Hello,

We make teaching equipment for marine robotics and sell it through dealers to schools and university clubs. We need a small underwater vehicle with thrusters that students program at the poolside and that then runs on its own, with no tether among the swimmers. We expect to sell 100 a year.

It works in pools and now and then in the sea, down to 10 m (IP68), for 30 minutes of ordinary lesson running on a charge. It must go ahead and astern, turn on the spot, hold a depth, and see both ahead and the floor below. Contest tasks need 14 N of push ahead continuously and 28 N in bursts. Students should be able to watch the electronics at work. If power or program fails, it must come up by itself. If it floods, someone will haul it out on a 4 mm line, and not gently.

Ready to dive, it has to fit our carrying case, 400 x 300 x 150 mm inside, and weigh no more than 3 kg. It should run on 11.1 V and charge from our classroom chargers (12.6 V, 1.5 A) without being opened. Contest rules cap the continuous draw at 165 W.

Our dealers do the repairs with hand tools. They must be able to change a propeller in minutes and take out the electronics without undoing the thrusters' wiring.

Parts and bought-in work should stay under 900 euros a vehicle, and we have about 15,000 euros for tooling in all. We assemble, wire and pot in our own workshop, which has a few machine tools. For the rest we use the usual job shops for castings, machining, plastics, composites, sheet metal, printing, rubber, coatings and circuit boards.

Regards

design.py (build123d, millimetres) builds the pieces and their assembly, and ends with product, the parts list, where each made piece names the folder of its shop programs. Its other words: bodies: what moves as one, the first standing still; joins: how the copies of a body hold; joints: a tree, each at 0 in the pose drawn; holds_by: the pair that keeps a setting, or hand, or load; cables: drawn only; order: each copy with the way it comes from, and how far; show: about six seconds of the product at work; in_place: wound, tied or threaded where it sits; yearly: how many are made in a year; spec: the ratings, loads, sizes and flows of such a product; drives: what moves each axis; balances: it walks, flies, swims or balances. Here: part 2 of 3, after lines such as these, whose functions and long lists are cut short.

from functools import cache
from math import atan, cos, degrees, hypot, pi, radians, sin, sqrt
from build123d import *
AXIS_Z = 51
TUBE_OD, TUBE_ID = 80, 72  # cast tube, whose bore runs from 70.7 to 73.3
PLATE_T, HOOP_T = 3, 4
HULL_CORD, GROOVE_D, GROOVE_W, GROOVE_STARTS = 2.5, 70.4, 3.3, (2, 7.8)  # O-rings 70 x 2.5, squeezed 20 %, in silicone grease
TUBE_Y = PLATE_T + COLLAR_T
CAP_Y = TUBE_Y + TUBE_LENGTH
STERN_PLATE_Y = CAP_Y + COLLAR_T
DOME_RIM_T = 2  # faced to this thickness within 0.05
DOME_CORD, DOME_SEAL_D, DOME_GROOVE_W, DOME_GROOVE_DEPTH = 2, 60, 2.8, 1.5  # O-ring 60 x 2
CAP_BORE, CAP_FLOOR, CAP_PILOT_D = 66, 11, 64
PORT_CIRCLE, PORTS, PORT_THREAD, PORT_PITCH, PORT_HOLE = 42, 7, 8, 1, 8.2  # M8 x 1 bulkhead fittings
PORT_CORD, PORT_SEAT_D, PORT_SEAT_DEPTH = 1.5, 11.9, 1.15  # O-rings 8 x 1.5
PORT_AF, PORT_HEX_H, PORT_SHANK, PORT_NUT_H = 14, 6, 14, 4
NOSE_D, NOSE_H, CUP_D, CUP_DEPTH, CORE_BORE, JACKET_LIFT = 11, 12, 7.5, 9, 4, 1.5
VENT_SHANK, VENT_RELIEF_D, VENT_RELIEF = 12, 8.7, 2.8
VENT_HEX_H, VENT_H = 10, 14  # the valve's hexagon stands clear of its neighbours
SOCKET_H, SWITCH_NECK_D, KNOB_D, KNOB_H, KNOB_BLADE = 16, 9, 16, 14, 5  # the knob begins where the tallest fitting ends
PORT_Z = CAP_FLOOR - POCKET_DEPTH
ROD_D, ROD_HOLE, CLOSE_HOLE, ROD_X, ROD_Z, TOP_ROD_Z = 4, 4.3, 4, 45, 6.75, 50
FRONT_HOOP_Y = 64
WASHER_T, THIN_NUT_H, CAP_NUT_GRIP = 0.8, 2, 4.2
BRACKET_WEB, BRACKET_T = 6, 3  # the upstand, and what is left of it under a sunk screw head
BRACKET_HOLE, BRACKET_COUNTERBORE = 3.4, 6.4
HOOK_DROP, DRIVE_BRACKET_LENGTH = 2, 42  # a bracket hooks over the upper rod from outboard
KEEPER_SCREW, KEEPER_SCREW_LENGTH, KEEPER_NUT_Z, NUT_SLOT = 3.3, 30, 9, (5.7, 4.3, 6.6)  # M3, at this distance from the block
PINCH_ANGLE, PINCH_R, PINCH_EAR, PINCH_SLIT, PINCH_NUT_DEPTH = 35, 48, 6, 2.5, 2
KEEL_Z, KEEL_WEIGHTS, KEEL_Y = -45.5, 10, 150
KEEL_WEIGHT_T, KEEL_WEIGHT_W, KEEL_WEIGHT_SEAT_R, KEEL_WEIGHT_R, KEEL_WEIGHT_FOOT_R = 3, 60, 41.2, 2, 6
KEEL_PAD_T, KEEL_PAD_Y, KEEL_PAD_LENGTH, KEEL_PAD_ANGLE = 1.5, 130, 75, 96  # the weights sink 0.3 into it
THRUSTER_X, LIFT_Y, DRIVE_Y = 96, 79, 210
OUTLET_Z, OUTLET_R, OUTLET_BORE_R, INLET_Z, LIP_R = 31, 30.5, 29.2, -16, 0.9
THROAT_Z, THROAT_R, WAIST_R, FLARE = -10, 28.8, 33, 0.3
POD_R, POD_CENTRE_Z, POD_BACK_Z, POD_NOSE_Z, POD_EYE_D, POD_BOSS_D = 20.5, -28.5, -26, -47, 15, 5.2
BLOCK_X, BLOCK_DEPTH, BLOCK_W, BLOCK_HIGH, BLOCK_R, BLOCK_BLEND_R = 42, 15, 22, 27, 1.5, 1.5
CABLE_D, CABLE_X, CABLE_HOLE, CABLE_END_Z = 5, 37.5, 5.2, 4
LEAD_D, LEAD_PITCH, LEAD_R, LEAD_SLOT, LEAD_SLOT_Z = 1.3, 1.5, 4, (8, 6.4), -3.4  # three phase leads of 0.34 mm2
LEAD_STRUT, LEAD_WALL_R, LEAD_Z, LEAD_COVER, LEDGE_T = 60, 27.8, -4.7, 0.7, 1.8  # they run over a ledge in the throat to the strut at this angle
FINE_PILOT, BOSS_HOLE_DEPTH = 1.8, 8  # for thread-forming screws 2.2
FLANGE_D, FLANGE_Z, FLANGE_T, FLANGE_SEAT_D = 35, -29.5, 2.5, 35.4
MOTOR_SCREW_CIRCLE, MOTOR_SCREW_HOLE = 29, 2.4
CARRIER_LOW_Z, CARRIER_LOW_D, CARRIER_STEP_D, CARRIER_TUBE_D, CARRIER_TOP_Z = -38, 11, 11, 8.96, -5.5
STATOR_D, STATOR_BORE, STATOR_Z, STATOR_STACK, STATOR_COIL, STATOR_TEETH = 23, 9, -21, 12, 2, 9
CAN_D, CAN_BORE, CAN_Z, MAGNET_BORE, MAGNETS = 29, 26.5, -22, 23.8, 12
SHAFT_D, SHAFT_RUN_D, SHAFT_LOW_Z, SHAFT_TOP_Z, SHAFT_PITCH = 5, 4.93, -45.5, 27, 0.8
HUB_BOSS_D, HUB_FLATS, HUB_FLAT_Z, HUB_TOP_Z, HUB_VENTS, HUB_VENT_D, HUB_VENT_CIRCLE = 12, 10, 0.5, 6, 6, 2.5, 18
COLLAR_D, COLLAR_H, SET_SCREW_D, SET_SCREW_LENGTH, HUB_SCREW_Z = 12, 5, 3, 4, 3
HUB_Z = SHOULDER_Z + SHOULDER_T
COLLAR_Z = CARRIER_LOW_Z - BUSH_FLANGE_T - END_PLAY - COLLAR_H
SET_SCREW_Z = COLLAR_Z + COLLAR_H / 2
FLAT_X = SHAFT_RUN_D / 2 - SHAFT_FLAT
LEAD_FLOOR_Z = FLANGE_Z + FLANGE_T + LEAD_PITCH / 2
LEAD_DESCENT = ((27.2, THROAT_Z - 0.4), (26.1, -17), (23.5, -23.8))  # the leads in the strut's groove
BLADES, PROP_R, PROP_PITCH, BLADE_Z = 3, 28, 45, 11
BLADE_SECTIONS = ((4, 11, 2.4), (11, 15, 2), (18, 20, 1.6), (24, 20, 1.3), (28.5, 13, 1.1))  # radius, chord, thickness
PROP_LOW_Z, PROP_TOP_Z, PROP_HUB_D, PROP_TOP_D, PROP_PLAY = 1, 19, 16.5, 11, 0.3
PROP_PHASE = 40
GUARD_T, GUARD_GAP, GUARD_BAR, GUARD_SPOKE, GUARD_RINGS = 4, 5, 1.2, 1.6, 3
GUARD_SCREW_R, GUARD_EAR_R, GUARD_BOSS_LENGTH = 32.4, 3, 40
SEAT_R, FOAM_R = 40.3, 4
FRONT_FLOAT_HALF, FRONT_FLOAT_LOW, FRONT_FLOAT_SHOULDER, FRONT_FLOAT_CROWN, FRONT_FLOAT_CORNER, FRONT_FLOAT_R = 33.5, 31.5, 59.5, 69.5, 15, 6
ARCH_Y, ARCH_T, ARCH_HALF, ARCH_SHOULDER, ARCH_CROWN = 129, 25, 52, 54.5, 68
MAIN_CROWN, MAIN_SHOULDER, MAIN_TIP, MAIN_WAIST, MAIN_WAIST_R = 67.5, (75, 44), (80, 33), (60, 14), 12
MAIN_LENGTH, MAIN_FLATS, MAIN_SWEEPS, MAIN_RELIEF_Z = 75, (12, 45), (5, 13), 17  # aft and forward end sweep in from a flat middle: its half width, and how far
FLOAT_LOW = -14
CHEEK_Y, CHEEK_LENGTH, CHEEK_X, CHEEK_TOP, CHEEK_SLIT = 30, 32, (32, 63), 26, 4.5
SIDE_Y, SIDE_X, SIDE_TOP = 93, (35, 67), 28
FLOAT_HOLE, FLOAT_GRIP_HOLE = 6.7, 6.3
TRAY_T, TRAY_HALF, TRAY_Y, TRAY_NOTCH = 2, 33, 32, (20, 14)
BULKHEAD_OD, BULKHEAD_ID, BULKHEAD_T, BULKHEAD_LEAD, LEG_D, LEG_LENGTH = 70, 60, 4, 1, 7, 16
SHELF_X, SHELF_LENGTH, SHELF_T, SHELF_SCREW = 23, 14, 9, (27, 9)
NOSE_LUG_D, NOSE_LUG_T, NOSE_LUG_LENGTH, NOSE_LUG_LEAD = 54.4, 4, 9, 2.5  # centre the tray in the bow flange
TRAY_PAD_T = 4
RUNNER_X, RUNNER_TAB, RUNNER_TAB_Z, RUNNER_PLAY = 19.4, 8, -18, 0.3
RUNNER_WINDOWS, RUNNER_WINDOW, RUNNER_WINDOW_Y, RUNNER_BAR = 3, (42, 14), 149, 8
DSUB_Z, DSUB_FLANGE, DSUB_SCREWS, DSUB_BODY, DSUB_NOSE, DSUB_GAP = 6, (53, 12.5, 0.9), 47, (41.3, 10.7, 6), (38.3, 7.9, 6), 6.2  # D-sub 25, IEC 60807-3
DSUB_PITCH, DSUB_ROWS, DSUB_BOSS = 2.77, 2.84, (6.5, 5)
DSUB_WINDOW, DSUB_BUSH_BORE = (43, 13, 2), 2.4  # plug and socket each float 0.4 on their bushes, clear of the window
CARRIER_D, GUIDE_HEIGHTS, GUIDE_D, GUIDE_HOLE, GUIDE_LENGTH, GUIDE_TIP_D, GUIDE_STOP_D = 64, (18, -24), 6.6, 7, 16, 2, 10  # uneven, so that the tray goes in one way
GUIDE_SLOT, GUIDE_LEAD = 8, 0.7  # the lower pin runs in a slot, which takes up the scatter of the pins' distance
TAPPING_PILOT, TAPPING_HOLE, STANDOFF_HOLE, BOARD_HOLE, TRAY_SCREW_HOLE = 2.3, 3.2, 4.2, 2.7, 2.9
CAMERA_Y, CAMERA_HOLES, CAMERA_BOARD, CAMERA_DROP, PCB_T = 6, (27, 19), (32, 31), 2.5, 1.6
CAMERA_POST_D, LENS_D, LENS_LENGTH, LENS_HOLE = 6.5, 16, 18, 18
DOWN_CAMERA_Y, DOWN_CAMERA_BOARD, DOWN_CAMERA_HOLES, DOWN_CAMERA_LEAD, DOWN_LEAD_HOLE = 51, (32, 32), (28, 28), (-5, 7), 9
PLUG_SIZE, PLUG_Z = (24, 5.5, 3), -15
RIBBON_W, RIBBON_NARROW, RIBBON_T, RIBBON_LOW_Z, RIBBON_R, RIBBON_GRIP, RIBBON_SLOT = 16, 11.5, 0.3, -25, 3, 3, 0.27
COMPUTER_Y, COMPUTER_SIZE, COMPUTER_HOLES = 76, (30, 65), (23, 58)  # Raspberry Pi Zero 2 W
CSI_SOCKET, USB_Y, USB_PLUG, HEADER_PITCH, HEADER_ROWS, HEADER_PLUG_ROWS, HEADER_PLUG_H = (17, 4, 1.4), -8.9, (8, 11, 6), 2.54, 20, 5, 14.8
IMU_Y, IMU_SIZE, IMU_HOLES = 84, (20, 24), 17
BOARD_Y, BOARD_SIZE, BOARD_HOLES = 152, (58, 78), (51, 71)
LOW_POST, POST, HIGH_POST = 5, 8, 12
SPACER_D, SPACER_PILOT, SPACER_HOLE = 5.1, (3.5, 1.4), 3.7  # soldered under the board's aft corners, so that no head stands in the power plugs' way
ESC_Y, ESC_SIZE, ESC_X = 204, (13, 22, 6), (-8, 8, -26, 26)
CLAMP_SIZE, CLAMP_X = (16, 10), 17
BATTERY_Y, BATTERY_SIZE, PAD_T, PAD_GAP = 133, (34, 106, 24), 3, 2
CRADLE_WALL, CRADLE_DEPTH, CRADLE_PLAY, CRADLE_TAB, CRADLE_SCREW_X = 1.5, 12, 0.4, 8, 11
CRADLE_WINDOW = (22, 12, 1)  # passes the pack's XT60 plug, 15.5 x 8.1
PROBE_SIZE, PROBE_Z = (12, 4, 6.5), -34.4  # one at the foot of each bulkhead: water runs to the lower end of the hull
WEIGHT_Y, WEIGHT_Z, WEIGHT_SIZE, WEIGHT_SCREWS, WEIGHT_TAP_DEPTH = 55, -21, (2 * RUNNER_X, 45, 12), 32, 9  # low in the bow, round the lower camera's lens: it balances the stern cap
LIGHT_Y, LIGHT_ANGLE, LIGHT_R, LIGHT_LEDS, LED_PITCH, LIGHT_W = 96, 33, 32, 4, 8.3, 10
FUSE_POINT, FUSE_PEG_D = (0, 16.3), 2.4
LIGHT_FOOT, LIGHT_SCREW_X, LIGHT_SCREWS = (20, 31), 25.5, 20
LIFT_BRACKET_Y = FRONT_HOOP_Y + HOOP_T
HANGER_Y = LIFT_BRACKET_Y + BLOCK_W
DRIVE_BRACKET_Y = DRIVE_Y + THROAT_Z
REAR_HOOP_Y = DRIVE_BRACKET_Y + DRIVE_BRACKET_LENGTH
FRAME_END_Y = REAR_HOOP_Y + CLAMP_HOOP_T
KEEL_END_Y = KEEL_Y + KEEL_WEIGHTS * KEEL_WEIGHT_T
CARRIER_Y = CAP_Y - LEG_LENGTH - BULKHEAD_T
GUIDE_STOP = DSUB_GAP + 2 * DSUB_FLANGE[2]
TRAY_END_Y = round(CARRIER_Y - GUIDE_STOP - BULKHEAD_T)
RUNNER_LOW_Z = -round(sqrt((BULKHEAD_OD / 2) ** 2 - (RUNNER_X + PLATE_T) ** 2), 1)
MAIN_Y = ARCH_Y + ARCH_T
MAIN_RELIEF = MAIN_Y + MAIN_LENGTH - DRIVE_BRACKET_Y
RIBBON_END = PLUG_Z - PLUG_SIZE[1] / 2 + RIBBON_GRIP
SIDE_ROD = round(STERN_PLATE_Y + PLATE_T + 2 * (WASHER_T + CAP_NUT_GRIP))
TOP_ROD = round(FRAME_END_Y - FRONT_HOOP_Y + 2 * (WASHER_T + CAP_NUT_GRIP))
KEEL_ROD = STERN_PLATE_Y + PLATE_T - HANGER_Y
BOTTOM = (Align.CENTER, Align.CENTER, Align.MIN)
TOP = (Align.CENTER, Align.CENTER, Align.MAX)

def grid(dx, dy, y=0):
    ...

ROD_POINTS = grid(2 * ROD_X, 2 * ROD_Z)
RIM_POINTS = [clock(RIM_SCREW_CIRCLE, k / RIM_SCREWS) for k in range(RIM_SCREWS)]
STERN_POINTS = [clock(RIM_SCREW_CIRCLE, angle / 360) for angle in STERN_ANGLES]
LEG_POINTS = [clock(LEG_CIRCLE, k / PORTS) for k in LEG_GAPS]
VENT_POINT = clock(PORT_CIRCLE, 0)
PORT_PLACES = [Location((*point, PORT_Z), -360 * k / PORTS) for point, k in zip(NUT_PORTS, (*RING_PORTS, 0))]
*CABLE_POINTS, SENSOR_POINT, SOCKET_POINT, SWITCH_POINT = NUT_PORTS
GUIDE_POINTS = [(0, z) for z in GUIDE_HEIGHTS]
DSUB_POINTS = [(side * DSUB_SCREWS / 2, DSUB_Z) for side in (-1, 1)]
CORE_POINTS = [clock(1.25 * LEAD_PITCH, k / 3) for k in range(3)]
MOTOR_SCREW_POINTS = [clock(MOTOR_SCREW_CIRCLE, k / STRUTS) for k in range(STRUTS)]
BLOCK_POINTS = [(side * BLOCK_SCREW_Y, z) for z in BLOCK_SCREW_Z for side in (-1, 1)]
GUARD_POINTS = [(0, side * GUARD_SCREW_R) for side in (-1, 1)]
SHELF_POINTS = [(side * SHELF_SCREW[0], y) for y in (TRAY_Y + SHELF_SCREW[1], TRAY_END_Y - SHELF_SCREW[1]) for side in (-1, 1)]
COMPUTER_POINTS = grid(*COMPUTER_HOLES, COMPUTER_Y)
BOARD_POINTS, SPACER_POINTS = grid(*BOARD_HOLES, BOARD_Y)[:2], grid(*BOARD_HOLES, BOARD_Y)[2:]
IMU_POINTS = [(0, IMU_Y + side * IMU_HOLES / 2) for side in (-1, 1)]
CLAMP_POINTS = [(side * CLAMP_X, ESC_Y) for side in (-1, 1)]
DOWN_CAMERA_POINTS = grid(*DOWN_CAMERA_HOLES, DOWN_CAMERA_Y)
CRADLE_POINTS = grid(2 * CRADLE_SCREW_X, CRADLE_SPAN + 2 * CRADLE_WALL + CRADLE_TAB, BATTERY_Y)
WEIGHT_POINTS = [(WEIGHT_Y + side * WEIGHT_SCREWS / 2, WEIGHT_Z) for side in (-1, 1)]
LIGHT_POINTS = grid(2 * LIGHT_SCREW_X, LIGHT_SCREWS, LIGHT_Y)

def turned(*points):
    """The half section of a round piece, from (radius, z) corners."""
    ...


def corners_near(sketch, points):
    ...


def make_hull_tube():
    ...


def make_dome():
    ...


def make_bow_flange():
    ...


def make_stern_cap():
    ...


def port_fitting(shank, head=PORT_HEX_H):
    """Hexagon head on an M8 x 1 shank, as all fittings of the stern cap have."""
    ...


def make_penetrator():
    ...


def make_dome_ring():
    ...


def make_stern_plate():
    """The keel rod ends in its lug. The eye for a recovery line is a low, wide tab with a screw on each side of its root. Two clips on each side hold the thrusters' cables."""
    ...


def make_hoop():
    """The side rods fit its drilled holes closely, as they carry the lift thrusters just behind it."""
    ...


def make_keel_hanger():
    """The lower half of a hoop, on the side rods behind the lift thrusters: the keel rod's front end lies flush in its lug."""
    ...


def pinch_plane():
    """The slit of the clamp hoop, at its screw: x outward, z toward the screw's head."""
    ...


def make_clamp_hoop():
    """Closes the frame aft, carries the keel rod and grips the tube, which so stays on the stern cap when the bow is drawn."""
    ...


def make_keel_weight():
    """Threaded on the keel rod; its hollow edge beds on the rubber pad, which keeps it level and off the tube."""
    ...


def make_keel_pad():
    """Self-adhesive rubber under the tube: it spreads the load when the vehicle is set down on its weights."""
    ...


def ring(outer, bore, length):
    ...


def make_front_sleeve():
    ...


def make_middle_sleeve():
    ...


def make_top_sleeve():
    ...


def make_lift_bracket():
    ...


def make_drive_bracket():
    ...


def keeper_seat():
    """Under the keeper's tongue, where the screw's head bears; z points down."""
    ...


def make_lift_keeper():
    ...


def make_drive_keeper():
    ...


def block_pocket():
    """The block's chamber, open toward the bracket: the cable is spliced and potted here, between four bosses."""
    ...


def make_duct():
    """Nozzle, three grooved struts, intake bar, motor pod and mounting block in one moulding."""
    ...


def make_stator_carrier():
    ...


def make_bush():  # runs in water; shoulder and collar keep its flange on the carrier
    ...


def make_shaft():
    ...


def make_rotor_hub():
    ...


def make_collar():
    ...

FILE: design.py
def make_right_propeller():
    """The blades' sections are alike at both edges, so that it pushes both ways."""
    with BuildPart() as blade:
        for radius, chord, thickness in BLADE_SECTIONS:
            with BuildSketch(Plane.YZ.offset(radius)):
                with Locations((0, BLADE_Z)):
                    SlotOverall(chord, thickness, rotation=degrees(atan(PROP_PITCH / (2 * pi * max(radius, PROP_HUB_D / 2)))))
        loft()
        Cylinder(PROP_R, PROP_TOP_Z, align=BOTTOM, mode=Mode.INTERSECT)
    with BuildPart() as propeller:
        revolve(turned((0, PROP_LOW_Z), (PROP_HUB_D / 2, PROP_LOW_Z), (PROP_HUB_D / 2, HUB_TOP_Z), (PROP_TOP_D / 2, PROP_TOP_Z), (0, PROP_TOP_Z)), Axis.Z)
        with PolarLocations(0, BLADES, PROP_PHASE):
            add(blade.part)
        with BuildSketch(Plane.XY.offset(HUB_TOP_Z)):
            Circle((HUB_BOSS_D + PROP_PLAY) / 2)
            Rectangle(PROP_HUB_D, HUB_FLATS + PROP_PLAY, mode=Mode.INTERSECT)
        extrude(amount=-HUB_TOP_Z, mode=Mode.SUBTRACT)
        Hole((SHAFT_D + PROP_PLAY) / 2)
    return propeller.part


def make_left_propeller():
    with BuildPart() as propeller:
        add(make_right_propeller())
        mirror(about=Plane.XZ, mode=Mode.REPLACE)
    return propeller.part


def make_outlet_guard():
    """Lies on the nozzle's edge, and comes off with two screws when the propeller is changed."""
    with BuildPart() as guard:
        with BuildSketch():
            Circle(OUTLET_R)
            with Locations(*GUARD_POINTS):
                Circle(GUARD_EAR_R)
            for k in range(GUARD_RINGS + 1):
                bore = OUTLET_BORE_R - k * (GUARD_GAP + GUARD_BAR)
                Circle(bore, mode=Mode.SUBTRACT)
                Circle(bore - GUARD_GAP)
            with PolarLocations(0, 3, 30):
                Rectangle(2 * OUTLET_BORE_R + 1, GUARD_SPOKE)
            with Locations(*GUARD_POINTS):
                Circle(MOTOR_SCREW_HOLE / 2, mode=Mode.SUBTRACT)
        extrude(amount=GUARD_T)
    return guard.part


# ---------------------------------------------------------------- floats: x across, y up from the hull's axis, z forward

def arch_section(half, low, shoulder, crown):
    with BuildSketch() as section:
        with BuildLine():
            Polyline((-half, shoulder), (-half, low), (half, low), (half, shoulder))
            ThreePointArc((half, shoulder), (0, crown), (-half, shoulder))
        make_face()
    return section.sketch


def front_float_section():
    with BuildSketch() as section:
        add(arch_section(FRONT_FLOAT_HALF, FRONT_FLOAT_LOW, FRONT_FLOAT_SHOULDER, FRONT_FLOAT_CROWN))
        fillet(section.vertices().group_by(Axis.Y)[-1], FRONT_FLOAT_CORNER)
    return section.sketch


def make_front_float():
    with BuildPart() as block:
        extrude(front_float_section(), ARCH_Y - LIFT_BRACKET_Y)
        fillet([e for e in block.edges().filter_by(Plane.XY) if e.center().Y > FRONT_FLOAT_LOW + 1], FRONT_FLOAT_R)
        Hole(SEAT_R)
        with Locations((0, TOP_ROD_Z)):
            Hole(FLOAT_HOLE / 2)
    return block.part


def arch_float_section():
    with BuildSketch() as section:
        add(arch_section(ARCH_HALF, SIDE_TOP, ARCH_SHOULDER, ARCH_CROWN))
        fillet(section.vertices().group_by(Axis.Y)[-1], FOAM_R)
        Circle(SEAT_R, mode=Mode.SUBTRACT)
    return section.sketch


def make_arch_float():
    with BuildPart() as arch:
        extrude(arch_float_section(), ARCH_T)
        with Locations((0, TOP_ROD_Z)):
            Hole(FLOAT_HOLE / 2)
    return arch.part


def main_float_section():
    """A roof whose wings reach over the drive thrusters, on a skirt round the side rods."""
    right = [MAIN_SHOULDER, MAIN_TIP, MAIN_WAIST, (MAIN_WAIST[0], FLOAT_LOW)]
    left = [(-x, y) for x, y in right]
    with BuildSketch() as section:
        with BuildLine():
            Polyline(*left, *right[::-1])
            ThreePointArc(right[0], (0, MAIN_CROWN), left[0])
        make_face()
        fillet(corners_near(section, right[:2] + left[:2]), FOAM_R + 2)
        fillet(corners_near(section, [right[2], left[2]]), MAIN_WAIST_R)
    return section.sketch


def make_main_float():
    length, wide = MAIN_LENGTH, MAIN_TIP[0] + 1
    with BuildPart() as block:
        extrude(main_float_section(), length)
        with BuildSketch(Plane.XZ):
            for flat, end, tip in zip(MAIN_FLATS, (0, length), (MAIN_SWEEPS[0], length - MAIN_SWEEPS[1])):
                with BuildLine():
                    TangentArc((flat, end), (wide, tip), tangent=(1, 0))
                    Polyline((wide, tip), (wide, end), (flat, end))
                make_face()
            mirror(about=Plane.YZ)
        extrude(amount=wide, both=True, mode=Mode.SUBTRACT)
        ends = [f for f in block.faces() if abs(f.normal_at().Z) > 0.5]
        rim = [e for f in ends for e in f.edges() if sum(e in other.edges() for other in ends) == 1 and e.center().Y > FLOAT_LOW + 0.1]
        fillet(rim, FOAM_R)
        Hole(SEAT_R)
        with Locations((0, MAIN_RELIEF_Z)):  # room for the drive brackets, which keep the float forward
            Box(2 * wide, wide, MAIN_RELIEF, align=(Align.CENTER, Align.MAX, Align.MIN), mode=Mode.SUBTRACT)
        with Locations((0, TOP_ROD_Z), *ROD_POINTS):
            Hole(FLOAT_HOLE / 2)
    return block.part


def flank_section(across, top):
    with BuildSketch() as section:
        with Locations((across[0], FLOAT_LOW)):
            RectangleRounded(across[1] - across[0], top - FLOAT_LOW, FOAM_R, align=Align.MIN)
    return section.sketch


def flank_float(across, top, length):
    """A rounded block that lies against the tube and grips two sleeves."""
    with BuildPart() as block:
        with Locations((across[0], FLOAT_LOW, 0)):
            Box(across[1] - across[0], top - FLOAT_LOW, length, align=Align.MIN)
        fillet(block.edges(), FOAM_R)
        Hole(SEAT_R)
        with Locations((ROD_X, ROD_Z), (ROD_X, -ROD_Z)):
            Hole(FLOAT_GRIP_HOLE / 2)
    return block.part


def make_cheek_float():
    with BuildPart() as cheek:
        add(flank_float(CHEEK_X, CHEEK_TOP, CHEEK_LENGTH))
        with Locations((ROD_X, ROD_Z), (ROD_X, -ROD_Z)):
            Box(ROD_X, CHEEK_SLIT, CHEEK_LENGTH, align=(Align.MAX, Align.CENTER, Align.MIN), mode=Mode.SUBTRACT)
    return cheek.part


def make_side_float():
    return flank_float(SIDE_X, SIDE_TOP, MAIN_Y - SIDE_Y)


# ---------------------------------------------------------------- tray

def make_tray():
    with BuildPart() as tray:
        with BuildSketch() as outline:
            with Locations((0, TRAY_Y)):
                Rectangle(2 * TRAY_HALF, TRAY_END_Y - TRAY_Y, align=(Align.CENTER, Align.MIN))
            with Locations((0, TRAY_END_Y)):  # way for the battery's plug and the aft probe's lead
                Rectangle(*TRAY_NOTCH, align=(Align.CENTER, Align.MAX), mode=Mode.SUBTRACT)
            fillet(outline.vertices(), 2)
            with Locations(*COMPUTER_POINTS, *BOARD_POINTS, *IMU_POINTS, *CLAMP_POINTS, *DOWN_CAMERA_POINTS, *CRADLE_POINTS):
                Circle(STANDOFF_HOLE / 2, mode=Mode.SUBTRACT)
            with Locations(*SPACER_POINTS):
                Circle(TRAY_SCREW_HOLE / 2, mode=Mode.SUBTRACT)
            with Locations(*SHELF_POINTS, *LIGHT_POINTS):
                Circle(TAPPING_HOLE / 2, mode=Mode.SUBTRACT)
            with Locations((DOWN_CAMERA_LEAD[0], DOWN_CAMERA_Y + DOWN_CAMERA_LEAD[1])):
                Circle(DOWN_LEAD_HOLE / 2, mode=Mode.SUBTRACT)
        extrude(amount=TRAY_T)
    return tray.part


def bulkhead():
    """A disc with two shelves on its -z side for the tray's end, and slots for the runners' tabs."""
    radius = BULKHEAD_OD / 2
    with BuildPart() as piece:
        with Locations((-SHELF_X, -TRAY_T, 0)):
            Box(SHELF_X, SHELF_T, SHELF_LENGTH, align=Align.MAX)
        mirror(about=Plane.YZ)
        Cylinder(radius, BULKHEAD_OD, mode=Mode.INTERSECT)
        revolve(turned((0, 0), (radius, 0), (radius, BULKHEAD_T - BULKHEAD_LEAD), (radius - BULKHEAD_LEAD, BULKHEAD_T), (0, BULKHEAD_T)), Axis.Z)
        with BuildSketch():
            with Locations(*[(side * (RUNNER_X + PLATE_T / 2), RUNNER_TAB_Z) for side in (-1, 1)]):
                Rectangle(PLATE_T + RUNNER_PLAY, RUNNER_TAB + RUNNER_PLAY)
        extrude(amount=BULKHEAD_T, mode=Mode.SUBTRACT)
        with BuildSketch(Plane.XZ):
            with Locations((-SHELF_SCREW[0], -SHELF_SCREW[1]), (SHELF_SCREW[0], -SHELF_SCREW[1])):
                Circle(TAPPING_PILOT / 2)
        extrude(amount=TRAY_T + SHELF_T, mode=Mode.SUBTRACT)
    return piece.part


def make_bow_bulkhead():
    """Two bars carry the camera's posts and the centring lugs; the windows beside them take the fingers that draw the tray."""
    reach, bar, lug, tip = TRAY_Y - CAMERA_Y - PCB_T, CAMERA_POST_D + 1, NOSE_LUG_D / 2, BULKHEAD_T + NOSE_LUG_LENGTH
    with BuildPart() as lugs:
        revolve(turned((lug - NOSE_LUG_T, 0), (lug, 0), (lug, tip - 1.5 * NOSE_LUG_LEAD), (lug - NOSE_LUG_LEAD, tip), (lug - NOSE_LUG_T, tip)), Axis.Z)
        with BuildSketch():
            with GridLocations(CAMERA_HOLES[0], 0, 2, 1):
                Rectangle(bar, BULKHEAD_OD)
        extrude(amount=tip, mode=Mode.INTERSECT)
    with BuildPart() as piece:
        add(bulkhead())
        with BuildSketch():
            Rectangle(BULKHEAD_OD, BULKHEAD_OD, align=(Align.CENTER, Align.MIN))
            Rectangle(CAMERA_HOLES[0], BULKHEAD_OD)
            Circle(BULKHEAD_ID / 2, mode=Mode.INTERSECT)
            with GridLocations(CAMERA_HOLES[0], 0, 2, 1):
                Rectangle(bar, BULKHEAD_OD, mode=Mode.SUBTRACT)
        extrude(amount=BULKHEAD_T, mode=Mode.SUBTRACT)
        add(lugs.part)
        with Locations(*grid(*CAMERA_HOLES)):
            Cylinder(CAMERA_POST_D / 2, reach, align=BOTTOM)
            with Locations((0, 0, reach)):
                Hole(FINE_PILOT / 2, BOSS_HOLE_DEPTH + 1)
    return piece.part


def make_tray_pad():
    """Firm sponge: squeezed by a quarter by the bow flange, it keeps the tray on its stops with about 30 N."""
    return ring(BULKHEAD_OD - 2 * BULKHEAD_LEAD, BULKHEAD_ID - 2, TRAY_PAD_T)


def dsub_bosses():
    with BuildPart() as bosses:
        with Locations(*DSUB_POINTS):
            Cylinder(DSUB_BOSS[0] / 2, DSUB_BOSS[1], align=TOP)
    return bosses.part


def dsub_cutout():
    """Window and pilot holes for a D-sub whose flange lies on z = BULKHEAD_T."""
    with BuildPart() as cutout:
        with BuildSketch(Plane.XY.offset(BULKHEAD_T)):
            with Locations((0, DSUB_Z)):
                RectangleRounded(*DSUB_WINDOW)
            with Locations(*DSUB_POINTS):
                Circle(FINE_PILOT / 2)
        extrude(amount=-BULKHEAD_T - DSUB_BOSS[1])
    return cutout.part


def make_stern_bulkhead():
    """Carries the socket with which the tray plugs into the stern cap. The upper guide pin locates it; the lower one only keeps it from turning."""
    with BuildPart() as piece:
        add(bulkhead())
        add(dsub_bosses())
        add(dsub_cutout(), mode=Mode.SUBTRACT)
        with BuildSketch():
            with Locations(GUIDE_POINTS[0]):
                Circle(GUIDE_HOLE / 2)
            with Locations(GUIDE_POINTS[1]):
                SlotOverall(GUIDE_SLOT, GUIDE_HOLE, rotation=90)
        extrude(amount=BULKHEAD_T, mode=Mode.SUBTRACT)
        chamfer(piece.edges(Select.LAST).group_by(Axis.Z)[-1], GUIDE_LEAD)
    return piece.part


def make_plug_carrier():
    """Stands on the stern cap. Its two pins line the tray up before plug and socket meet, and their shoulders stop it."""
    stop, pin = BULKHEAD_T + GUIDE_STOP, GUIDE_D / 2
    with BuildPart() as guide:
        revolve(turned((0, 0), (GUIDE_STOP_D / 2, 0), (GUIDE_STOP_D / 2, stop), (pin, stop), (pin, stop + GUIDE_LENGTH - 6), (GUIDE_TIP_D / 2, stop + GUIDE_LENGTH), (0, stop + GUIDE_LENGTH)), Axis.Z)
    with BuildPart() as piece:
        Cylinder(CARRIER_D / 2, BULKHEAD_T, align=BOTTOM)
        add(dsub_bosses())
        add(dsub_cutout(), mode=Mode.SUBTRACT)
        with Locations(*GUIDE_POINTS):
            add(guide.part)
        with Locations(*LEG_POINTS):
            Cylinder(LEG_D / 2, LEG_LENGTH, align=TOP)
            Hole(BRACKET_HOLE / 2)
    return piece.part


def make_runner():
    """The tray slides on its lower edge, clear of all else; x runs aft, y up from the hull's axis."""
    with BuildPart() as runner:
        with BuildSketch():
            with Locations((TRAY_Y, RUNNER_LOW_Z)):
                Rectangle(TRAY_END_Y - TRAY_Y, -TRAY_T - RUNNER_LOW_Z, align=Align.MIN)
            with Locations(((TRAY_Y + TRAY_END_Y) / 2, RUNNER_TAB_Z)):
                RectangleRounded(TRAY_END_Y - TRAY_Y + 2 * (BULKHEAD_T - 0.5), RUNNER_TAB, 1)
            with Locations((RUNNER_WINDOW_Y, (RUNNER_LOW_Z - TRAY_T) / 2)):
                with GridLocations(RUNNER_WINDOW[0] + RUNNER_BAR, 0, RUNNER_WINDOWS, 1):
                    SlotOverall(*RUNNER_WINDOW, mode=Mode.SUBTRACT)
            with Locations(*WEIGHT_POINTS):
                Circle(4.5 / 2, mode=Mode.SUBTRACT)
        extrude(amount=PLATE_T)
    return runner.part


def make_battery_cradle():
    """A cup for one end of the pack; y = 0 inside its end wall, z = 0 under the tray."""
    wide, high = BATTERY_SIZE[0] + 2 * CRADLE_PLAY, BATTERY_SIZE[2] + PAD_GAP
    with BuildPart() as cradle:
        with Locations((0, CRADLE_WALL, 0)):
            Box(wide + 2 * CRADLE_WALL, CRADLE_DEPTH + CRADLE_WALL, high + CRADLE_WALL, align=(Align.CENTER, Align.MAX, Align.MAX))
        fillet(cradle.edges().filter_by(Axis.Y).group_by(Axis.Z)[0], CRADLE_WALL)
        Box(wide, CRADLE_DEPTH, high, align=(Align.CENTER, Align.MAX, Align.MAX), mode=Mode.SUBTRACT)
        with Locations((0, CRADLE_WALL, TRAY_T - LOW_POST)):
            Box(wide, CRADLE_TAB, TRAY_T, align=(Align.CENTER, Align.MIN, Align.MAX))
        with Locations(*[(side * CRADLE_SCREW_X, CRADLE_WALL + CRADLE_TAB / 2) for side in (-1, 1)]):
            Hole(TRAY_SCREW_HOLE / 2)
        with BuildSketch(Plane.XZ):
            with Locations((0, BATTERY_SIZE[2] / 2 - high)):
                RectangleRounded(*CRADLE_WINDOW)
        extrude(amount=-CRADLE_WALL, mode=Mode.SUBTRACT)
    return cradle.part


def make_battery_pad():
    """Soft open-cell foam: keeps the pack off the tray and, squeezed by a third, presses it into its cradles with about 18 N."""
    with BuildPart() as pad:
        with BuildSketch():
            RectangleRounded(*BATTERY_SIZE[:2], 2)
        extrude(amount=PAD_T)
    return pad.part


def make_light_bracket():
    """Holds a strip square to the tube's radius."""
    c, s, half = cos(radians(LIGHT_ANGLE)), sin(radians(LIGHT_ANGLE)), LIGHT_W / 2
    low, high = (LIGHT_R * c + half * s, LIGHT_R * s - half * c), (LIGHT_R * c - half * s, LIGHT_R * s + half * c)
    with BuildPart() as piece:
        with BuildSketch(Plane.XZ):
            Polygon((LIGHT_FOOT[0], 0), (LIGHT_FOOT[1], 0), low, high, (high[0] - 2 * c, high[1] - 2 * s), (LIGHT_FOOT[0] + 2, high[1] / 2), align=None)
        extrude(amount=LIGHT_LEDS * LED_PITCH / 2, both=True)
        with Locations(*[(LIGHT_SCREW_X, side * LIGHT_SCREWS / 2) for side in (-1, 1)]):
            Cylinder(TAPPING_PILOT / 2, SHELF_T, align=BOTTOM, mode=Mode.SUBTRACT)
    return piece.part


def make_controller_clamp():
    with BuildPart() as clamp:
        with BuildSketch():
            RectangleRounded(*CLAMP_SIZE, 2)
            Circle(BOARD_HOLE / 2, mode=Mode.SUBTRACT)
        extrude(amount=TRAY_T)
    return clamp.part


def make_trim_weight():
    with BuildPart() as weight:
        Box(*WEIGHT_SIZE)
        with Locations((0, DOWN_CAMERA_Y - WEIGHT_Y)):
            Hole(LENS_HOLE / 2)
        for side in (-1, 1):
            with Locations(Plane(origin=(side * RUNNER_X, 0, 0), x_dir=(0, 1, 0), z_dir=(side, 0, 0))):
                with GridLocations(WEIGHT_SCREWS, 0, 2, 1):
                    Hole(4 / 2, WEIGHT_TAP_DEPTH)  # M4
    return weight.part


def pcb(size, holes):
    with BuildPart() as board:
        with BuildSketch():
            RectangleRounded(*size, 2)
            with Locations(*holes):
                Circle(BOARD_HOLE / 2, mode=Mode.SUBTRACT)
        extrude(amount=PCB_T)
    return board.part


def make_control_board():
    with BuildPart() as board:
        add(pcb(BOARD_SIZE, grid(*BOARD_HOLES)[:2]))
        with Locations(*grid(*BOARD_HOLES)[2:]):
            Hole(SPACER_HOLE / 2)
        with Locations(FUSE_POINT):  # for the main fuse holder's peg
            Hole(FUSE_PEG_D / 2)
    return board.part


# ---------------------------------------------------------------- bought units

def make_stator():
    with BuildPart() as stator:
        with BuildSketch(Plane.XY.offset(STATOR_Z)):
            Circle(STATOR_D / 2)
            with PolarLocations(STATOR_D / 2, STATOR_TEETH, 180 / STATOR_TEETH):
                Rectangle(9, 1.2, mode=Mode.SUBTRACT)
            Circle(STATOR_BORE / 2, mode=Mode.SUBTRACT)
        extrude(amount=STATOR_STACK)
        with BuildSketch(Plane.XY.offset(STATOR_Z - STATOR_COIL)):
            with PolarLocations(8.4, STATOR_TEETH):
                RectangleRounded(4, 3.6, 1)
        extrude(amount=STATOR_STACK + 2 * STATOR_COIL)
    return stator.part


def make_magnet_ring():
    with BuildPart() as rotor:
        with BuildSketch(Plane.XY.offset(STATOR_Z)):
            Circle(CAN_D / 2 - 0.5)
            Circle(MAGNET_BORE / 2, mode=Mode.SUBTRACT)
            with PolarLocations(MAGNET_BORE / 2, MAGNETS):
                Rectangle(5, 1.2, mode=Mode.SUBTRACT)
        extrude(amount=STATOR_STACK)
        with Locations((0, 0, CAN_Z)):
            add(ring(CAN_D, CAN_BORE, HUB_Z - CAN_Z))
    return rotor.part


def lens():
    front = PCB_T + LENS_LENGTH
    with BuildPart() as piece:
        Box(LENS_D, LENS_D, PCB_T + 5, align=BOTTOM)
        revolve(turned((0, 0), (7, 0), (7, front - 5), (LENS_D / 2, front - 5), (LENS_D / 2, front), (6, front), (4, front - 1.2), (2, front - 0.5), (0, front - 0.3)), Axis.Z)
    return piece.part


def make_camera():
    with BuildPart() as camera:
        with Locations((0, -CAMERA_DROP)):
            add(pcb(CAMERA_BOARD, grid(*CAMERA_HOLES, CAMERA_DROP)))
        add(lens())
    return camera.part


def make_lower_camera():
    with BuildPart() as camera:
        add(pcb(DOWN_CAMERA_BOARD, grid(*DOWN_CAMERA_HOLES)))
        add(lens())
        with Locations((-DOWN_CAMERA_LEAD[0], DOWN_CAMERA_LEAD[1])):
            Box(7, 3.5, 4.5, align=TOP)  # socket of its USB lead
    return camera.part


def make_ribbon_socket():
    with BuildPart() as socket:
        Box(*PLUG_SIZE, align=BOTTOM)
        with Locations((0, -PLUG_SIZE[1] / 2, PLUG_SIZE[2] / 2)):
            Box(RIBBON_W, 2 * RIBBON_GRIP, RIBBON_SLOT, mode=Mode.SUBTRACT)
    return socket.part


def make_camera_ribbon():
    """From the camera's socket under its board, up before the tray and aft into the computer; it narrows from 15 ways at 1 mm to 22 at 0.5."""
    y, rise_y, z = CAMERA_Y - PLUG_SIZE[2] / 2, TRAY_Y - 7, HIGH_POST - TRAY_T + PCB_T + CSI_SOCKET[2] / 2
    end_y, wide, narrow = COMPUTER_Y - COMPUTER_SIZE[1] / 2 + RIBBON_GRIP, RIBBON_W / 2, RIBBON_NARROW / 2
    with BuildPart() as piece:
        with BuildLine(Plane.YZ) as path:
            FilletPolyline((y, RIBBON_END), (y, RIBBON_LOW_Z), (rise_y, RIBBON_LOW_Z), (rise_y, z), (end_y, z), radius=RIBBON_R)
        with BuildSketch(Plane(path.line @ 0, (1, 0, 0), path.line % 0)):
            Rectangle(RIBBON_W, RIBBON_T)
        sweep(path=path.line)
        with BuildSketch():
            Polygon((wide + 1, y + 4), (wide + 1, end_y + 1), (narrow, end_y + 1), (narrow, rise_y - 6), align=None)
            mirror(about=Plane.YZ)
        extrude(amount=TUBE_ID / 2, both=True, mode=Mode.SUBTRACT)
    return piece.part


def make_computer():
    """With the plugs of its two leads on."""
    edge, header = COMPUTER_SIZE[0] / 2, COMPUTER_HOLES[0] / 2
    with BuildPart() as computer:
        add(pcb(COMPUTER_SIZE, grid(*COMPUTER_HOLES)))
        with Locations((0, -COMPUTER_SIZE[1] / 2, PCB_T + CSI_SOCKET[2] / 2)):  # camera socket, 22 ways
            Box(*CSI_SOCKET, align=(Align.CENTER, Align.MIN, Align.CENTER))
            Box(RIBBON_NARROW, 2 * RIBBON_GRIP, RIBBON_SLOT, mode=Mode.SUBTRACT)
        with Locations((-1, -12, PCB_T), (-1, 5, PCB_T)):
            Box(14, 14, 1.4, align=BOTTOM)  # radio and processor
        with Locations((-edge, USB_Y, PCB_T)):
            Box(5.5, 7.5, 2.6, align=(Align.MIN, Align.CENTER, Align.MIN))  # micro-USB socket
            with Locations((0, 0, 1.3)):
                Box(*USB_PLUG, align=(Align.MAX, Align.CENTER, Align.CENTER))
        with Locations((header, 0, PCB_T)):
            Box(2 * HEADER_PITCH, HEADER_ROWS * HEADER_PITCH, 2.5, align=BOTTOM)
            with GridLocations(HEADER_PITCH, HEADER_PITCH, 2, HEADER_ROWS):
                Box(0.64, 0.64, 8.5, align=BOTTOM)
            with Locations((0, HEADER_ROWS * HEADER_PITCH / 2)):  # plug on pins 1 to 10
                Box(2 * HEADER_PITCH, HEADER_PLUG_ROWS * HEADER_PITCH, HEADER_PLUG_H, align=(Align.CENTER, Align.MAX, Align.MIN))
    return computer.part


def make_attitude_sensor():
    with BuildPart() as sensor:
        add(pcb(IMU_SIZE, [(x, y - IMU_Y) for x, y in IMU_POINTS]))
        Box(4, 5, PCB_T + 1, align=BOTTOM)
        with Locations((7.5, 0)):
            Box(4, 7, PCB_T + 3, align=BOTTOM)
    return sensor.part


def make_board_spacer():
    with BuildPart() as spacer:
        Cylinder(SPACER_D / 2, POST - TRAY_T, align=TOP)
        Cylinder(SPACER_PILOT[0] / 2, SPACER_PILOT[1], align=BOTTOM)
        Hole(2.5 / 2)  # M2.5
    return spacer.part


def rounded_box(size, radius):
    with BuildPart() as box:
        Box(*size, align=BOTTOM)
        fillet(box.edges().filter_by(Axis.Y), radius)
    return box.part


def make_light_strip():
    with BuildPart() as strip:
        Box(LIGHT_W, LIGHT_LEDS * LED_PITCH, 0.5, align=BOTTOM)
        with GridLocations(0, LED_PITCH, 1, LIGHT_LEDS):
            Box(5, 5, 2, align=BOTTOM)
    return strip.part


def make_depth_sensor():
    with BuildPart() as sensor:
        add(port_fitting(PORT_SHANK))
        with Locations((0, 0, PORT_HEX_H)):
            Hole(1.6, 2)
    return sensor.part


def make_charging_socket():  # with its sealing cap on
    with BuildPart() as socket:
        add(port_fitting(PORT_SHANK))
        Cylinder(NOSE_D / 2 + 1, SOCKET_H, align=BOTTOM)
    return socket.part


def make_relief_valve():
    """Gas comes up the bore, lifts a sprung poppet and leaves by the side holes; the poppet is drawn shut, as one with the body"""
    with BuildPart() as valve:
        add(port_fitting(VENT_SHANK, VENT_HEX_H))
        Cylinder(NOSE_D / 2, VENT_H, align=BOTTOM)
        with Locations((0, 0, VENT_HEX_H - 1)):
            Cylinder(CORE_BORE / 2, VENT_HEX_H + VENT_SHANK, align=TOP, mode=Mode.SUBTRACT)
        with Locations((0, 0, (VENT_HEX_H + VENT_H) / 2)):
            Cylinder(1, NOSE_D, rotation=(0, 90, 0), mode=Mode.SUBTRACT)
    return valve.part


def make_switch():
    with BuildPart() as switch:
        add(port_fitting(PORT_SHANK))
        Cylinder(SWITCH_NECK_D / 2, SOCKET_H, align=BOTTOM)
    return switch.part


def make_switch_knob():
    with BuildPart() as knob:
        Box(KNOB_BLADE, KNOB_D, KNOB_H, align=BOTTOM)
        Cylinder(KNOB_D / 2, KNOB_H, align=BOTTOM, mode=Mode.INTERSECT)
        Cylinder(KNOB_D / 2, 3, align=BOTTOM)
    return knob.part


def d_shape(grow):
    with BuildSketch() as shape:
        Trapezoid(DSUB_NOSE[0] + 1 + 2 * grow, DSUB_NOSE[1] + 2 * grow, 80, rotation=180)
        fillet(shape.vertices(), 2.4 + grow)
    return shape.sketch


def dsub(male):
    """z = 0 is the back of the flange; the floating bushes are drawn as one with it and the contacts are left out"""
    with BuildPart() as piece:
        with BuildSketch():
            RectangleRounded(*DSUB_FLANGE[:2], 1)
            with GridLocations(DSUB_SCREWS, 0, 2, 1):
                Circle(DSUB_BUSH_BORE / 2, mode=Mode.SUBTRACT)
        extrude(amount=DSUB_FLANGE[2])
        with BuildSketch():
            RectangleRounded(*DSUB_BODY[:2], 2.5)
        extrude(amount=-DSUB_BODY[2])
        with BuildSketch(Plane.XY.offset(DSUB_FLANGE[2])):
            add(d_shape(0.6 * male))
            if male:
                add(d_shape(0.1), mode=Mode.SUBTRACT)
        extrude(amount=DSUB_NOSE[2])
    return piece.part


def make_potting():  # epoxy round the cable's jacket and its bared cores
    with BuildPart() as potting:
        add(ring(CUP_D, CABLE_D, CUP_DEPTH))
        Cylinder(CUP_D / 2, JACKET_LIFT, align=BOTTOM)
        Cylinder(CORE_BORE / 2, PORT_SHANK + NOSE_H - CUP_DEPTH, align=TOP)
        with Locations(*CORE_POINTS):
            Hole(LEAD_D / 2)
    return potting.part


def make_block_potting():  # epoxy round the splice of cable and phase leads
    with BuildPart() as potting:
        add(block_pocket())
        split(bisect_by=Plane.YZ.offset(BLOCK_X - 1), keep=Keep.BOTTOM)
        with Locations((CABLE_X, 0, CABLE_END_Z)):
            Cylinder(CABLE_D / 2, BLOCK_HIGH, align=BOTTOM, mode=Mode.SUBTRACT)
        with BuildSketch(Plane.XZ.offset(-LEAD_PITCH / 2)):  # the three leads' room is one channel
            with BuildLine():
                FilletPolyline((CABLE_X, CABLE_END_Z), (CABLE_X, LEAD_Z), (THROAT_R, LEAD_Z), radius=LEAD_R + LEAD_PITCH)
            trace(line_width=3 * LEAD_PITCH)
        extrude(amount=2 * LEAD_PITCH + 0.2, mode=Mode.SUBTRACT)
    return potting.part

def lead_bed(cover):
    """The room of the three phase leads, or all that lies within a cover round it: along the throat, down the strut and over the motor's flange."""
    out, wide, low = LEAD_PITCH / 2 + cover, 3 * LEAD_PITCH + 2 * cover, FLANGE_Z + FLANGE_T
    inner, top, end = LEAD_WALL_R - out, LEAD_Z + wide / 2, STATOR_D / 2 + cover - LEAD_COVER
    face = [(r - out, z) for r, z in LEAD_DESCENT]
    with BuildPart() as run:
        with BuildSketch(Plane.XZ):
            with BuildLine():
                ThreePointArc(face[0], face[1], (face[2][0] - out, LEAD_FLOOR_Z + out + 0.9))
                Polyline((face[2][0] - out, LEAD_FLOOR_Z + out + 0.9), (POD_R - 1, LEAD_FLOOR_Z + out), (end, LEAD_FLOOR_Z + out), (end, low), (POD_R + 3.5, low), (THROAT_R, face[1][1]),
                         (THROAT_R + 1, THROAT_Z + 1), (face[0][0], THROAT_Z + 1), face[0])
            make_face()
        extrude(amount=wide / 2, both=True)
    with BuildPart() as bed:
        spread, floor = degrees(wide / 2 / inner) + 1, THROAT_Z - cover
        revolve(turned((inner, floor), (THROAT_R + 1, floor), (THROAT_R + 1, top), (inner, top)).rotate(Axis.Z, -spread), Axis.Z, LEAD_STRUT + 2 * spread)
        add(run.part, rotation=(0, 0, LEAD_STRUT))
    return bed.part


def make_lead_potting():
    """A bead of epoxy buries the phase leads on the throat's ledge, in the strut's groove and on the motor's flange, well under the magnet ring."""
    with BuildPart() as potting:
        add(lead_bed(LEAD_COVER))
        add(lead_bed(0), mode=Mode.SUBTRACT)
        add(make_duct(), mode=Mode.SUBTRACT)
    return potting.part


# ---------------------------------------------------------------- standard parts

def screw(d, length, head_d, head_h, key, domed=False, point=0.0):
    point = point or 0.12 * d
    with BuildPart() as piece:
        revolve(turned((0, -length), (max(d / 2 - point, 0.3), -length), (d / 2, point - length), (d / 2, 0), (head_d / 2, 0), (head_d / 2, head_h), (0, head_h)), Axis.Z)
        fillet(piece.edges().filter_by(GeomType.CIRCLE).sort_by(Axis.Z)[-1], head_h * (0.8 if domed else 0.15))
        with BuildSketch(Plane.XY.offset(head_h)):
            RegularPolygon(key / 2, 6, major_radius=False)
        extrude(amount=-0.55 * head_h, mode=Mode.SUBTRACT)
    return piece.part


def nut(d, across, height, crown=0.0, closed=False):
    """A hexagon nut; crown is the height over all of a lock nut or, closed, of a cap nut."""
    corner, flat = across / sqrt(3), across / 2
    bevel = (corner - flat) * 0.6
    with BuildPart() as piece:
        with BuildSketch():
            RegularPolygon(flat, 6, major_radius=False)
        extrude(amount=height)
        revolve(turned((0, 0), (flat - 0.05, 0), (corner + 0.05, bevel), (corner + 0.05, height - bevel), (flat - 0.05, height), (0, height)), Axis.Z, mode=Mode.INTERSECT)
        if crown:
            Cylinder(0.94 * flat, crown, align=BOTTOM)
            fillet(piece.edges().filter_by(GeomType.CIRCLE).sort_by(Axis.Z)[-1], 0.9 * flat if closed else 0.6)
        Cylinder(d / 2, 1.2 * d if closed else height + crown, align=BOTTOM, mode=Mode.SUBTRACT)
    return piece.part


def stud(d, length, key=0.0):
    with BuildPart() as piece:
        Cylinder(d / 2, length, align=TOP)
        chamfer(piece.edges().sort_by(Axis.Z)[0], 0.12 * d)
        if key:
            with BuildSketch():
                RegularPolygon(key / 2, 6, major_radius=False)
            extrude(amount=-0.4 * length, mode=Mode.SUBTRACT)
    return piece.part


def o_ring(bore, cord):
    with BuildPart() as piece:
        Torus((bore + cord) / 2, cord / 2)
    return piece.part


# ---------------------------------------------------------------- places

def at(x, y, z):
    """A point, with its height over the hull's axis."""
    return (x, y, AXIS_Z + z)


def ahead(y, x=0, z=0):
    return Plane(at(x, y, z), (1, 0, 0), (0, -1, 0)).location


def astern(y, x=0, z=0):
    return Plane(at(x, y, z), (-1, 0, 0), (0, 1, 0)).location


def up(x, y, z, turn=0):
    return Location(at(x, y, z), (0, 0, turn))


def down(x, y, z):
    return Location(at(x, y, z), (180, 0, 0))


SIDES = (-1, 1)  # starboard, port
THRUSTER_NAMES = ["starboard lift", "port lift", "starboard drive", "port drive"]
THRUSTER_PLANES = [Plane(at(side * THRUSTER_X, y, 0), (-side, 0, 0), way) for y, way in ((LIFT_Y, (0, 0, 1)), (DRIVE_Y, (0, 1, 0))) for side in SIDES]
THRUSTERS = [plane.location for plane in THRUSTER_PLANES]
BRACKET_PLACES = [Plane(at(side * (THRUSTER_X - BLOCK_X), y, 0), (0, -side, 0), (-side, 0, 0)).location for y in (LIFT_Y, REAR_HOOP_Y - DRIVE_BRACKET_LENGTH / 2) for side in SIDES]
KEEPER_NUTS = [place * Plane.ZX.offset(KEEPER_NUT_Z).location * Pos(KEEPER_SCREW, 0) for place in BRACKET_PLACES]
BLOCK_FACES = [[place * Plane.YZ.offset(BLOCK_X).location * Pos(*point) for point in BLOCK_POINTS] for place in THRUSTERS]
SUNK_SEATS = [face * Pos(0, 0, BRACKET_T) for face in BLOCK_FACES[0][:2] + BLOCK_FACES[1][:2] + BLOCK_FACES[2] + BLOCK_FACES[3]]
PROUD_SEATS = [face * Pos(0, 0, BRACKET_WEB) for face in BLOCK_FACES[0][2:] + BLOCK_FACES[1][2:]]
MOTOR_SEATS = [place * Pos(x, y, FLANGE_Z) for place in THRUSTERS for x, y in MOTOR_SCREW_POINTS]
CAP = astern(CAP_Y)
FITTINGS = [CAP * place for place in PORT_PLACES]
VENT = CAP * Pos(*VENT_POINT, CAP_FLOOR)
PINCH = ahead(FRAME_END_Y) * pinch_plane().location
DSUB_FACES = [ahead(CARRIER_Y), astern(TRAY_END_Y + BULKHEAD_T)]
FRONT_CAMERA = ahead(CAMERA_Y + PCB_T)
DOWN_CAMERA = Plane(at(0, DOWN_CAMERA_Y, -POST), (-1, 0, 0), (0, 0, -1)).location
LIGHT_PLACES = [up(0, LIGHT_Y, 0, turn) for turn in (180, 0)]
ROD_ENDS = [*[ahead(0, x, z) for x, z in ROD_POINTS], ahead(FRONT_HOOP_Y, 0, TOP_ROD_Z), astern(FRAME_END_Y, 0, TOP_ROD_Z),
            *[astern(STERN_PLATE_Y + PLATE_T, x, z) for x, z in ROD_POINTS]]
FRAME_NUTS = [astern(FRAME_END_Y, x, z) for x, z in ROD_POINTS]
KEEL_NUTS = [ahead(REAR_HOOP_Y, 0, KEEL_Z), astern(FRAME_END_Y, 0, KEEL_Z), ahead(KEEL_Y, 0, KEEL_Z), astern(KEEL_END_Y, 0, KEEL_Z)]

if __name__ == "__main__":
    duct, carrier, bush, shaft, hub, collar = make_duct(), make_stator_carrier(), make_bush(), make_shaft(), make_rotor_hub(), make_collar()
    right_propeller, left_propeller, stator, magnet_ring = make_right_propeller(), make_left_propeller(), make_stator(), make_magnet_ring()
    front_sleeve, middle_sleeve, lift_bracket, drive_bracket = make_front_sleeve(), make_middle_sleeve(), make_lift_bracket(), make_drive_bracket()
    cheek_float, side_float, penetrator, potting, block_potting = make_cheek_float(), make_side_float(), make_penetrator(), make_potting(), make_block_potting()
    cradle, light_bracket, light_strip, runner, keel_weight = make_battery_cradle(), make_light_bracket(), make_light_strip(), make_runner(), make_keel_weight()
    lift_keeper, drive_keeper, board_spacer, leak_probe = make_lift_keeper(), make_drive_keeper(), make_board_spacer(), rounded_box(PROBE_SIZE, 1)
    lead_potting, controller, controller_clamp = make_lead_potting(), rounded_box(ESC_SIZE, 1), make_controller_clamp()
    hull_seal, port_seal, side_rod = o_ring(GROOVE_D, HULL_CORD), o_ring(PORT_THREAD, PORT_CORD), stud(ROD_D, SIDE_ROD)
    cap_nut, thin_nut, frame_nut, lock_nut, port_nut = nut(4, 7, 3.2, 8, True), nut(4, 7, THIN_NUT_H), nut(4, 7, 3.2, 5), nut(5, 8, 4.7, 6.2), nut(PORT_THREAD, 13, PORT_NUT_H)
    rod_washer, prop_washer = ring(9, 4.3, WASHER_T), ring(10, 5.3, 1)
    rim_screw, small_screw, short_screw, leg_screw = screw(2.5, 8, 4.5, 2.5, 2), screw(2.5, 6, 4.5, 2.5, 2), screw(2.5, 5, 4.5, 2.5, 2), screw(3, 25, 5.5, 3, 2.5)
    fine_screw, weight_screw, tapping_screw = screw(2.2, 9.5, 4.2, 1.8, 1.5, True, 0.9), screw(4, 8, 7.6, 2.2, 2.5, True), screw(2.9, 9.5, 5.5, 2.4, 2, True, 1.2)
    keeper_screw, small_lock_nut, upstand_screw = screw(3, KEEPER_SCREW_LENGTH, 5.7, 1.65, 2, True), nut(3, 5.5, 2.4, 4), screw(2.9, 13, 5.5, 2.4, 2, True, 1.2)
    set_screw, outlet_guard = stud(SET_SCREW_D, SET_SCREW_LENGTH, 1.5), make_outlet_guard()
    low_post, post, high_post = (ring(STANDOFF_HOLE, 2.5, length) for length in (LOW_POST, POST, HIGH_POST))
    assembly = Compound(children=[
        astern(TUBE_Y) * make_hull_tube(),  # Hull tube-1
        ahead(TUBE_Y) * make_bow_flange(),  # Bow flange-1
        ahead(PLATE_T + DOME_RIM_T) * make_dome(),  # Dome-1
        ahead(PLATE_T + DOME_RIM_T + DOME_GROOVE_DEPTH / 2) * o_ring(DOME_SEAL_D, DOME_CORD),  # Dome seal-1
        ahead(PLATE_T) * make_dome_ring(),  # Dome ring-1
        CAP * make_stern_cap(),  # Stern cap-1
        astern(STERN_PLATE_Y) * make_stern_plate(),  # Stern plate-1
        *[end * Pos(0, 0, -start - GROOVE_W / 2) * hull_seal for end in (ahead(TUBE_Y), CAP) for start in GROOVE_STARTS],  # Hull seal
        *[ahead(0, x, z) * rim_screw for x, z in RIM_POINTS],  # Rim screw
        *[astern(STERN_PLATE_Y + PLATE_T, x, z) * rim_screw for x, z in STERN_POINTS],  # Rim screw
        *[place * penetrator for place in FITTINGS[:4]],  # Penetrator
        *[CAP * Pos(*point, PORT_Z + NOSE_H - CUP_DEPTH) * potting for point in CABLE_POINTS],  # Potting
        FITTINGS[4] * make_depth_sensor(),  # Depth sensor-1
        FITTINGS[5] * make_charging_socket(),  # Charging socket-1
        FITTINGS[6] * make_switch(),  # Switch-1
        FITTINGS[6] * Pos(0, 0, SOCKET_H) * make_switch_knob(),  # Switch knob-1
        VENT * make_relief_valve(),  # Relief valve-1
        *[place * Pos(0, 0, -PORT_SEAT_DEPTH / 2) * port_seal for place in (*FITTINGS, VENT)],  # Port seal
        *[place * Pos(0, 0, -PORT_Z - PORT_NUT_H) * port_nut for place in FITTINGS],  # Port nut
        ahead(FRONT_HOOP_Y + HOOP_T) * make_hoop(),  # Hoop-1
        ahead(FRAME_END_Y) * make_clamp_hoop(),  # Clamp hoop-1
        PINCH * Pos(0, 0, PINCH_SLIT / 2 + PINCH_EAR) * screw(3, 20, 5.5, 3, 2.5),  # Clamp screw-1
        PINCH * Location((0, 0, PINCH_NUT_DEPTH - PINCH_SLIT / 2 - PINCH_EAR), (180, 0, 0)) * small_lock_nut,  # Clamp nut-1
        *[ahead(-WASHER_T - CAP_NUT_GRIP, x, z) * side_rod for x, z in ROD_POINTS],  # Side rod
        ahead(FRONT_HOOP_Y - WASHER_T - CAP_NUT_GRIP, 0, TOP_ROD_Z) * stud(ROD_D, TOP_ROD),  # Top rod-1
        *[end * rod_washer for end in ROD_ENDS + FRAME_NUTS],  # Rod washer
        *[end * Pos(0, 0, WASHER_T) * cap_nut for end in ROD_ENDS],  # Cap nut
        *[end * Pos(0, 0, WASHER_T) * frame_nut for end in FRAME_NUTS],  # Frame nut
        ahead(HANGER_Y + PLATE_T) * make_keel_hanger(),  # Keel hanger-1
        ahead(HANGER_Y, 0, KEEL_Z) * stud(ROD_D, KEEL_ROD),  # Keel rod-1
        *[end * frame_nut for end in KEEL_NUTS],  # Keel nut
        *[ahead(KEEL_Y + (k + 1) * KEEL_WEIGHT_T) * keel_weight for k in range(KEEL_WEIGHTS)],  # Keel weight
        ahead(KEEL_PAD_Y + KEEL_PAD_LENGTH) * make_keel_pad(),  # Keel pad-1
        *[astern(y, x, z) * Rot(0, 0, 30) * thin_nut for y in (PLATE_T, STERN_PLATE_Y - THIN_NUT_H) for x, z in ROD_POINTS],  # Thin nut
        *[ahead(FRONT_HOOP_Y, x, z) * front_sleeve for x, z in ROD_POINTS],  # Front sleeve
        *[ahead(DRIVE_BRACKET_Y, x, z) * middle_sleeve for x, z in ROD_POINTS],  # Middle sleeve
        ahead(REAR_HOOP_Y, 0, TOP_ROD_Z) * make_top_sleeve(),  # Top sleeve-1
        *[place * lift_bracket for place in BRACKET_PLACES[:2]],  # Lift bracket
        *[place * drive_bracket for place in BRACKET_PLACES[2:]],  # Drive bracket
        *[place * lift_keeper for place in BRACKET_PLACES[:2]],  # Lift keeper
        *[place * drive_keeper for place in BRACKET_PLACES[2:]],  # Drive keeper
        *[place * keeper_seat() * keeper_screw for place in BRACKET_PLACES],  # Keeper screw
        *[place * small_lock_nut for place in KEEPER_NUTS],  # Keeper nut
        ahead(ARCH_Y) * make_front_float(),  # Front float-1
        ahead(MAIN_Y) * make_arch_float(),  # Arch float-1
        ahead(MAIN_Y + MAIN_LENGTH) * make_main_float(),  # Main float-1
        *[place * cheek_float for place in (astern(CHEEK_Y), ahead(CHEEK_Y + CHEEK_LENGTH))],  # Cheek float
        *[place * side_float for place in (astern(SIDE_Y), ahead(MAIN_Y))],  # Side float
        *[place * duct for place in THRUSTERS],  # Duct
        *[place * block_potting for place in THRUSTERS],  # Block potting
        *[place * lead_potting for place in THRUSTERS],  # Lead potting
        *[place * tapping_screw for place in SUNK_SEATS],  # Block screw
        *[place * upstand_screw for place in PROUD_SEATS],  # Upstand screw
        *[place * Pos(0, 0, FLANGE_T) * fine_screw for place in MOTOR_SEATS],  # Motor screw
        *[place * carrier for place in THRUSTERS],  # Stator carrier
        *[place * end * bush for place in THRUSTERS for end in (Pos(0, 0, CARRIER_TOP_Z), Location((0, 0, CARRIER_LOW_Z), (180, 0, 0)))],  # Bush
        *[place * Rot(0, 0, LEAD_STRUT) * stator for place in THRUSTERS],  # Stator
        *[place * magnet_ring for place in THRUSTERS],  # Magnet ring
        *[place * hub for place in THRUSTERS],  # Rotor hub
        *[place * shaft for place in THRUSTERS],  # Shaft
        *[place * Pos(0, 0, COLLAR_Z) * collar for place in THRUSTERS],  # Collar
        *[place * Location((FLAT_X + SET_SCREW_LENGTH, 0, z), (0, 90, 0)) * set_screw for z in (SET_SCREW_Z, HUB_SCREW_Z) for place in THRUSTERS],  # Set screw
        *[place * right_propeller for place in THRUSTERS[0::2]],  # Right propeller
        *[place * left_propeller for place in THRUSTERS[1::2]],  # Left propeller
        *[place * Pos(0, 0, PROP_TOP_Z) * prop_washer for place in THRUSTERS],  # Propeller washer
        *[place * Pos(0, 0, PROP_TOP_Z + 1) * lock_nut for place in THRUSTERS],  # Propeller nut
        *[place * Pos(0, 0, OUTLET_Z) * outlet_guard for place in THRUSTERS],  # Outlet guard
        *[place * Pos(x, y, OUTLET_Z + GUARD_T) * fine_screw for place in THRUSTERS for x, y in GUARD_POINTS],  # Guard screw
        up(0, 0, -TRAY_T) * make_tray(),  # Tray-1
        ahead(TRAY_Y) * make_bow_bulkhead(),  # Bow bulkhead-1
        astern(TRAY_END_Y) * make_stern_bulkhead(),  # Stern bulkhead-1
        ahead(TRAY_Y - BULKHEAD_T) * make_tray_pad(),  # Tray pad-1
        *[Plane(at(x, 0, 0), (0, 1, 0), (1, 0, 0)).location * runner for x in (-RUNNER_X - PLATE_T, RUNNER_X)],  # Runner
        ahead(CARRIER_Y + BULKHEAD_T) * make_plug_carrier(),  # Plug carrier-1
        *[ahead(CARRIER_Y, x, z) * leg_screw for x, z in LEG_POINTS],  # Leg screw
        DSUB_FACES[0] * Pos(0, DSUB_Z) * dsub(male=True),  # Stern plug-1
        DSUB_FACES[1] * Pos(0, DSUB_Z) * dsub(male=False),  # Tray socket-1
        *[face * Pos(*point, DSUB_FLANGE[2]) * fine_screw for face in DSUB_FACES for point in DSUB_POINTS],  # Plug screw
        *[up(x, y, 0) * tapping_screw for x, y in SHELF_POINTS],  # Tapping screw
        *[down(x, y, -TRAY_T) * tapping_screw for x, y in LIGHT_POINTS],  # Tapping screw
        *[up(x, y, -TRAY_T) * high_post for x, y in COMPUTER_POINTS],  # High standoff
        *[up(x, y, -TRAY_T) * post for x, y in BOARD_POINTS + CLAMP_POINTS],  # Standoff
        *[down(x, y, 0) * post for x, y in DOWN_CAMERA_POINTS],  # Standoff
        *[up(x, y, -TRAY_T) * low_post for x, y in IMU_POINTS],  # Low standoff
        *[down(x, y, 0) * low_post for x, y in CRADLE_POINTS],  # Low standoff
        *[FRONT_CAMERA * Pos(*point, PCB_T) * fine_screw for point in grid(*CAMERA_HOLES)],  # Camera screw
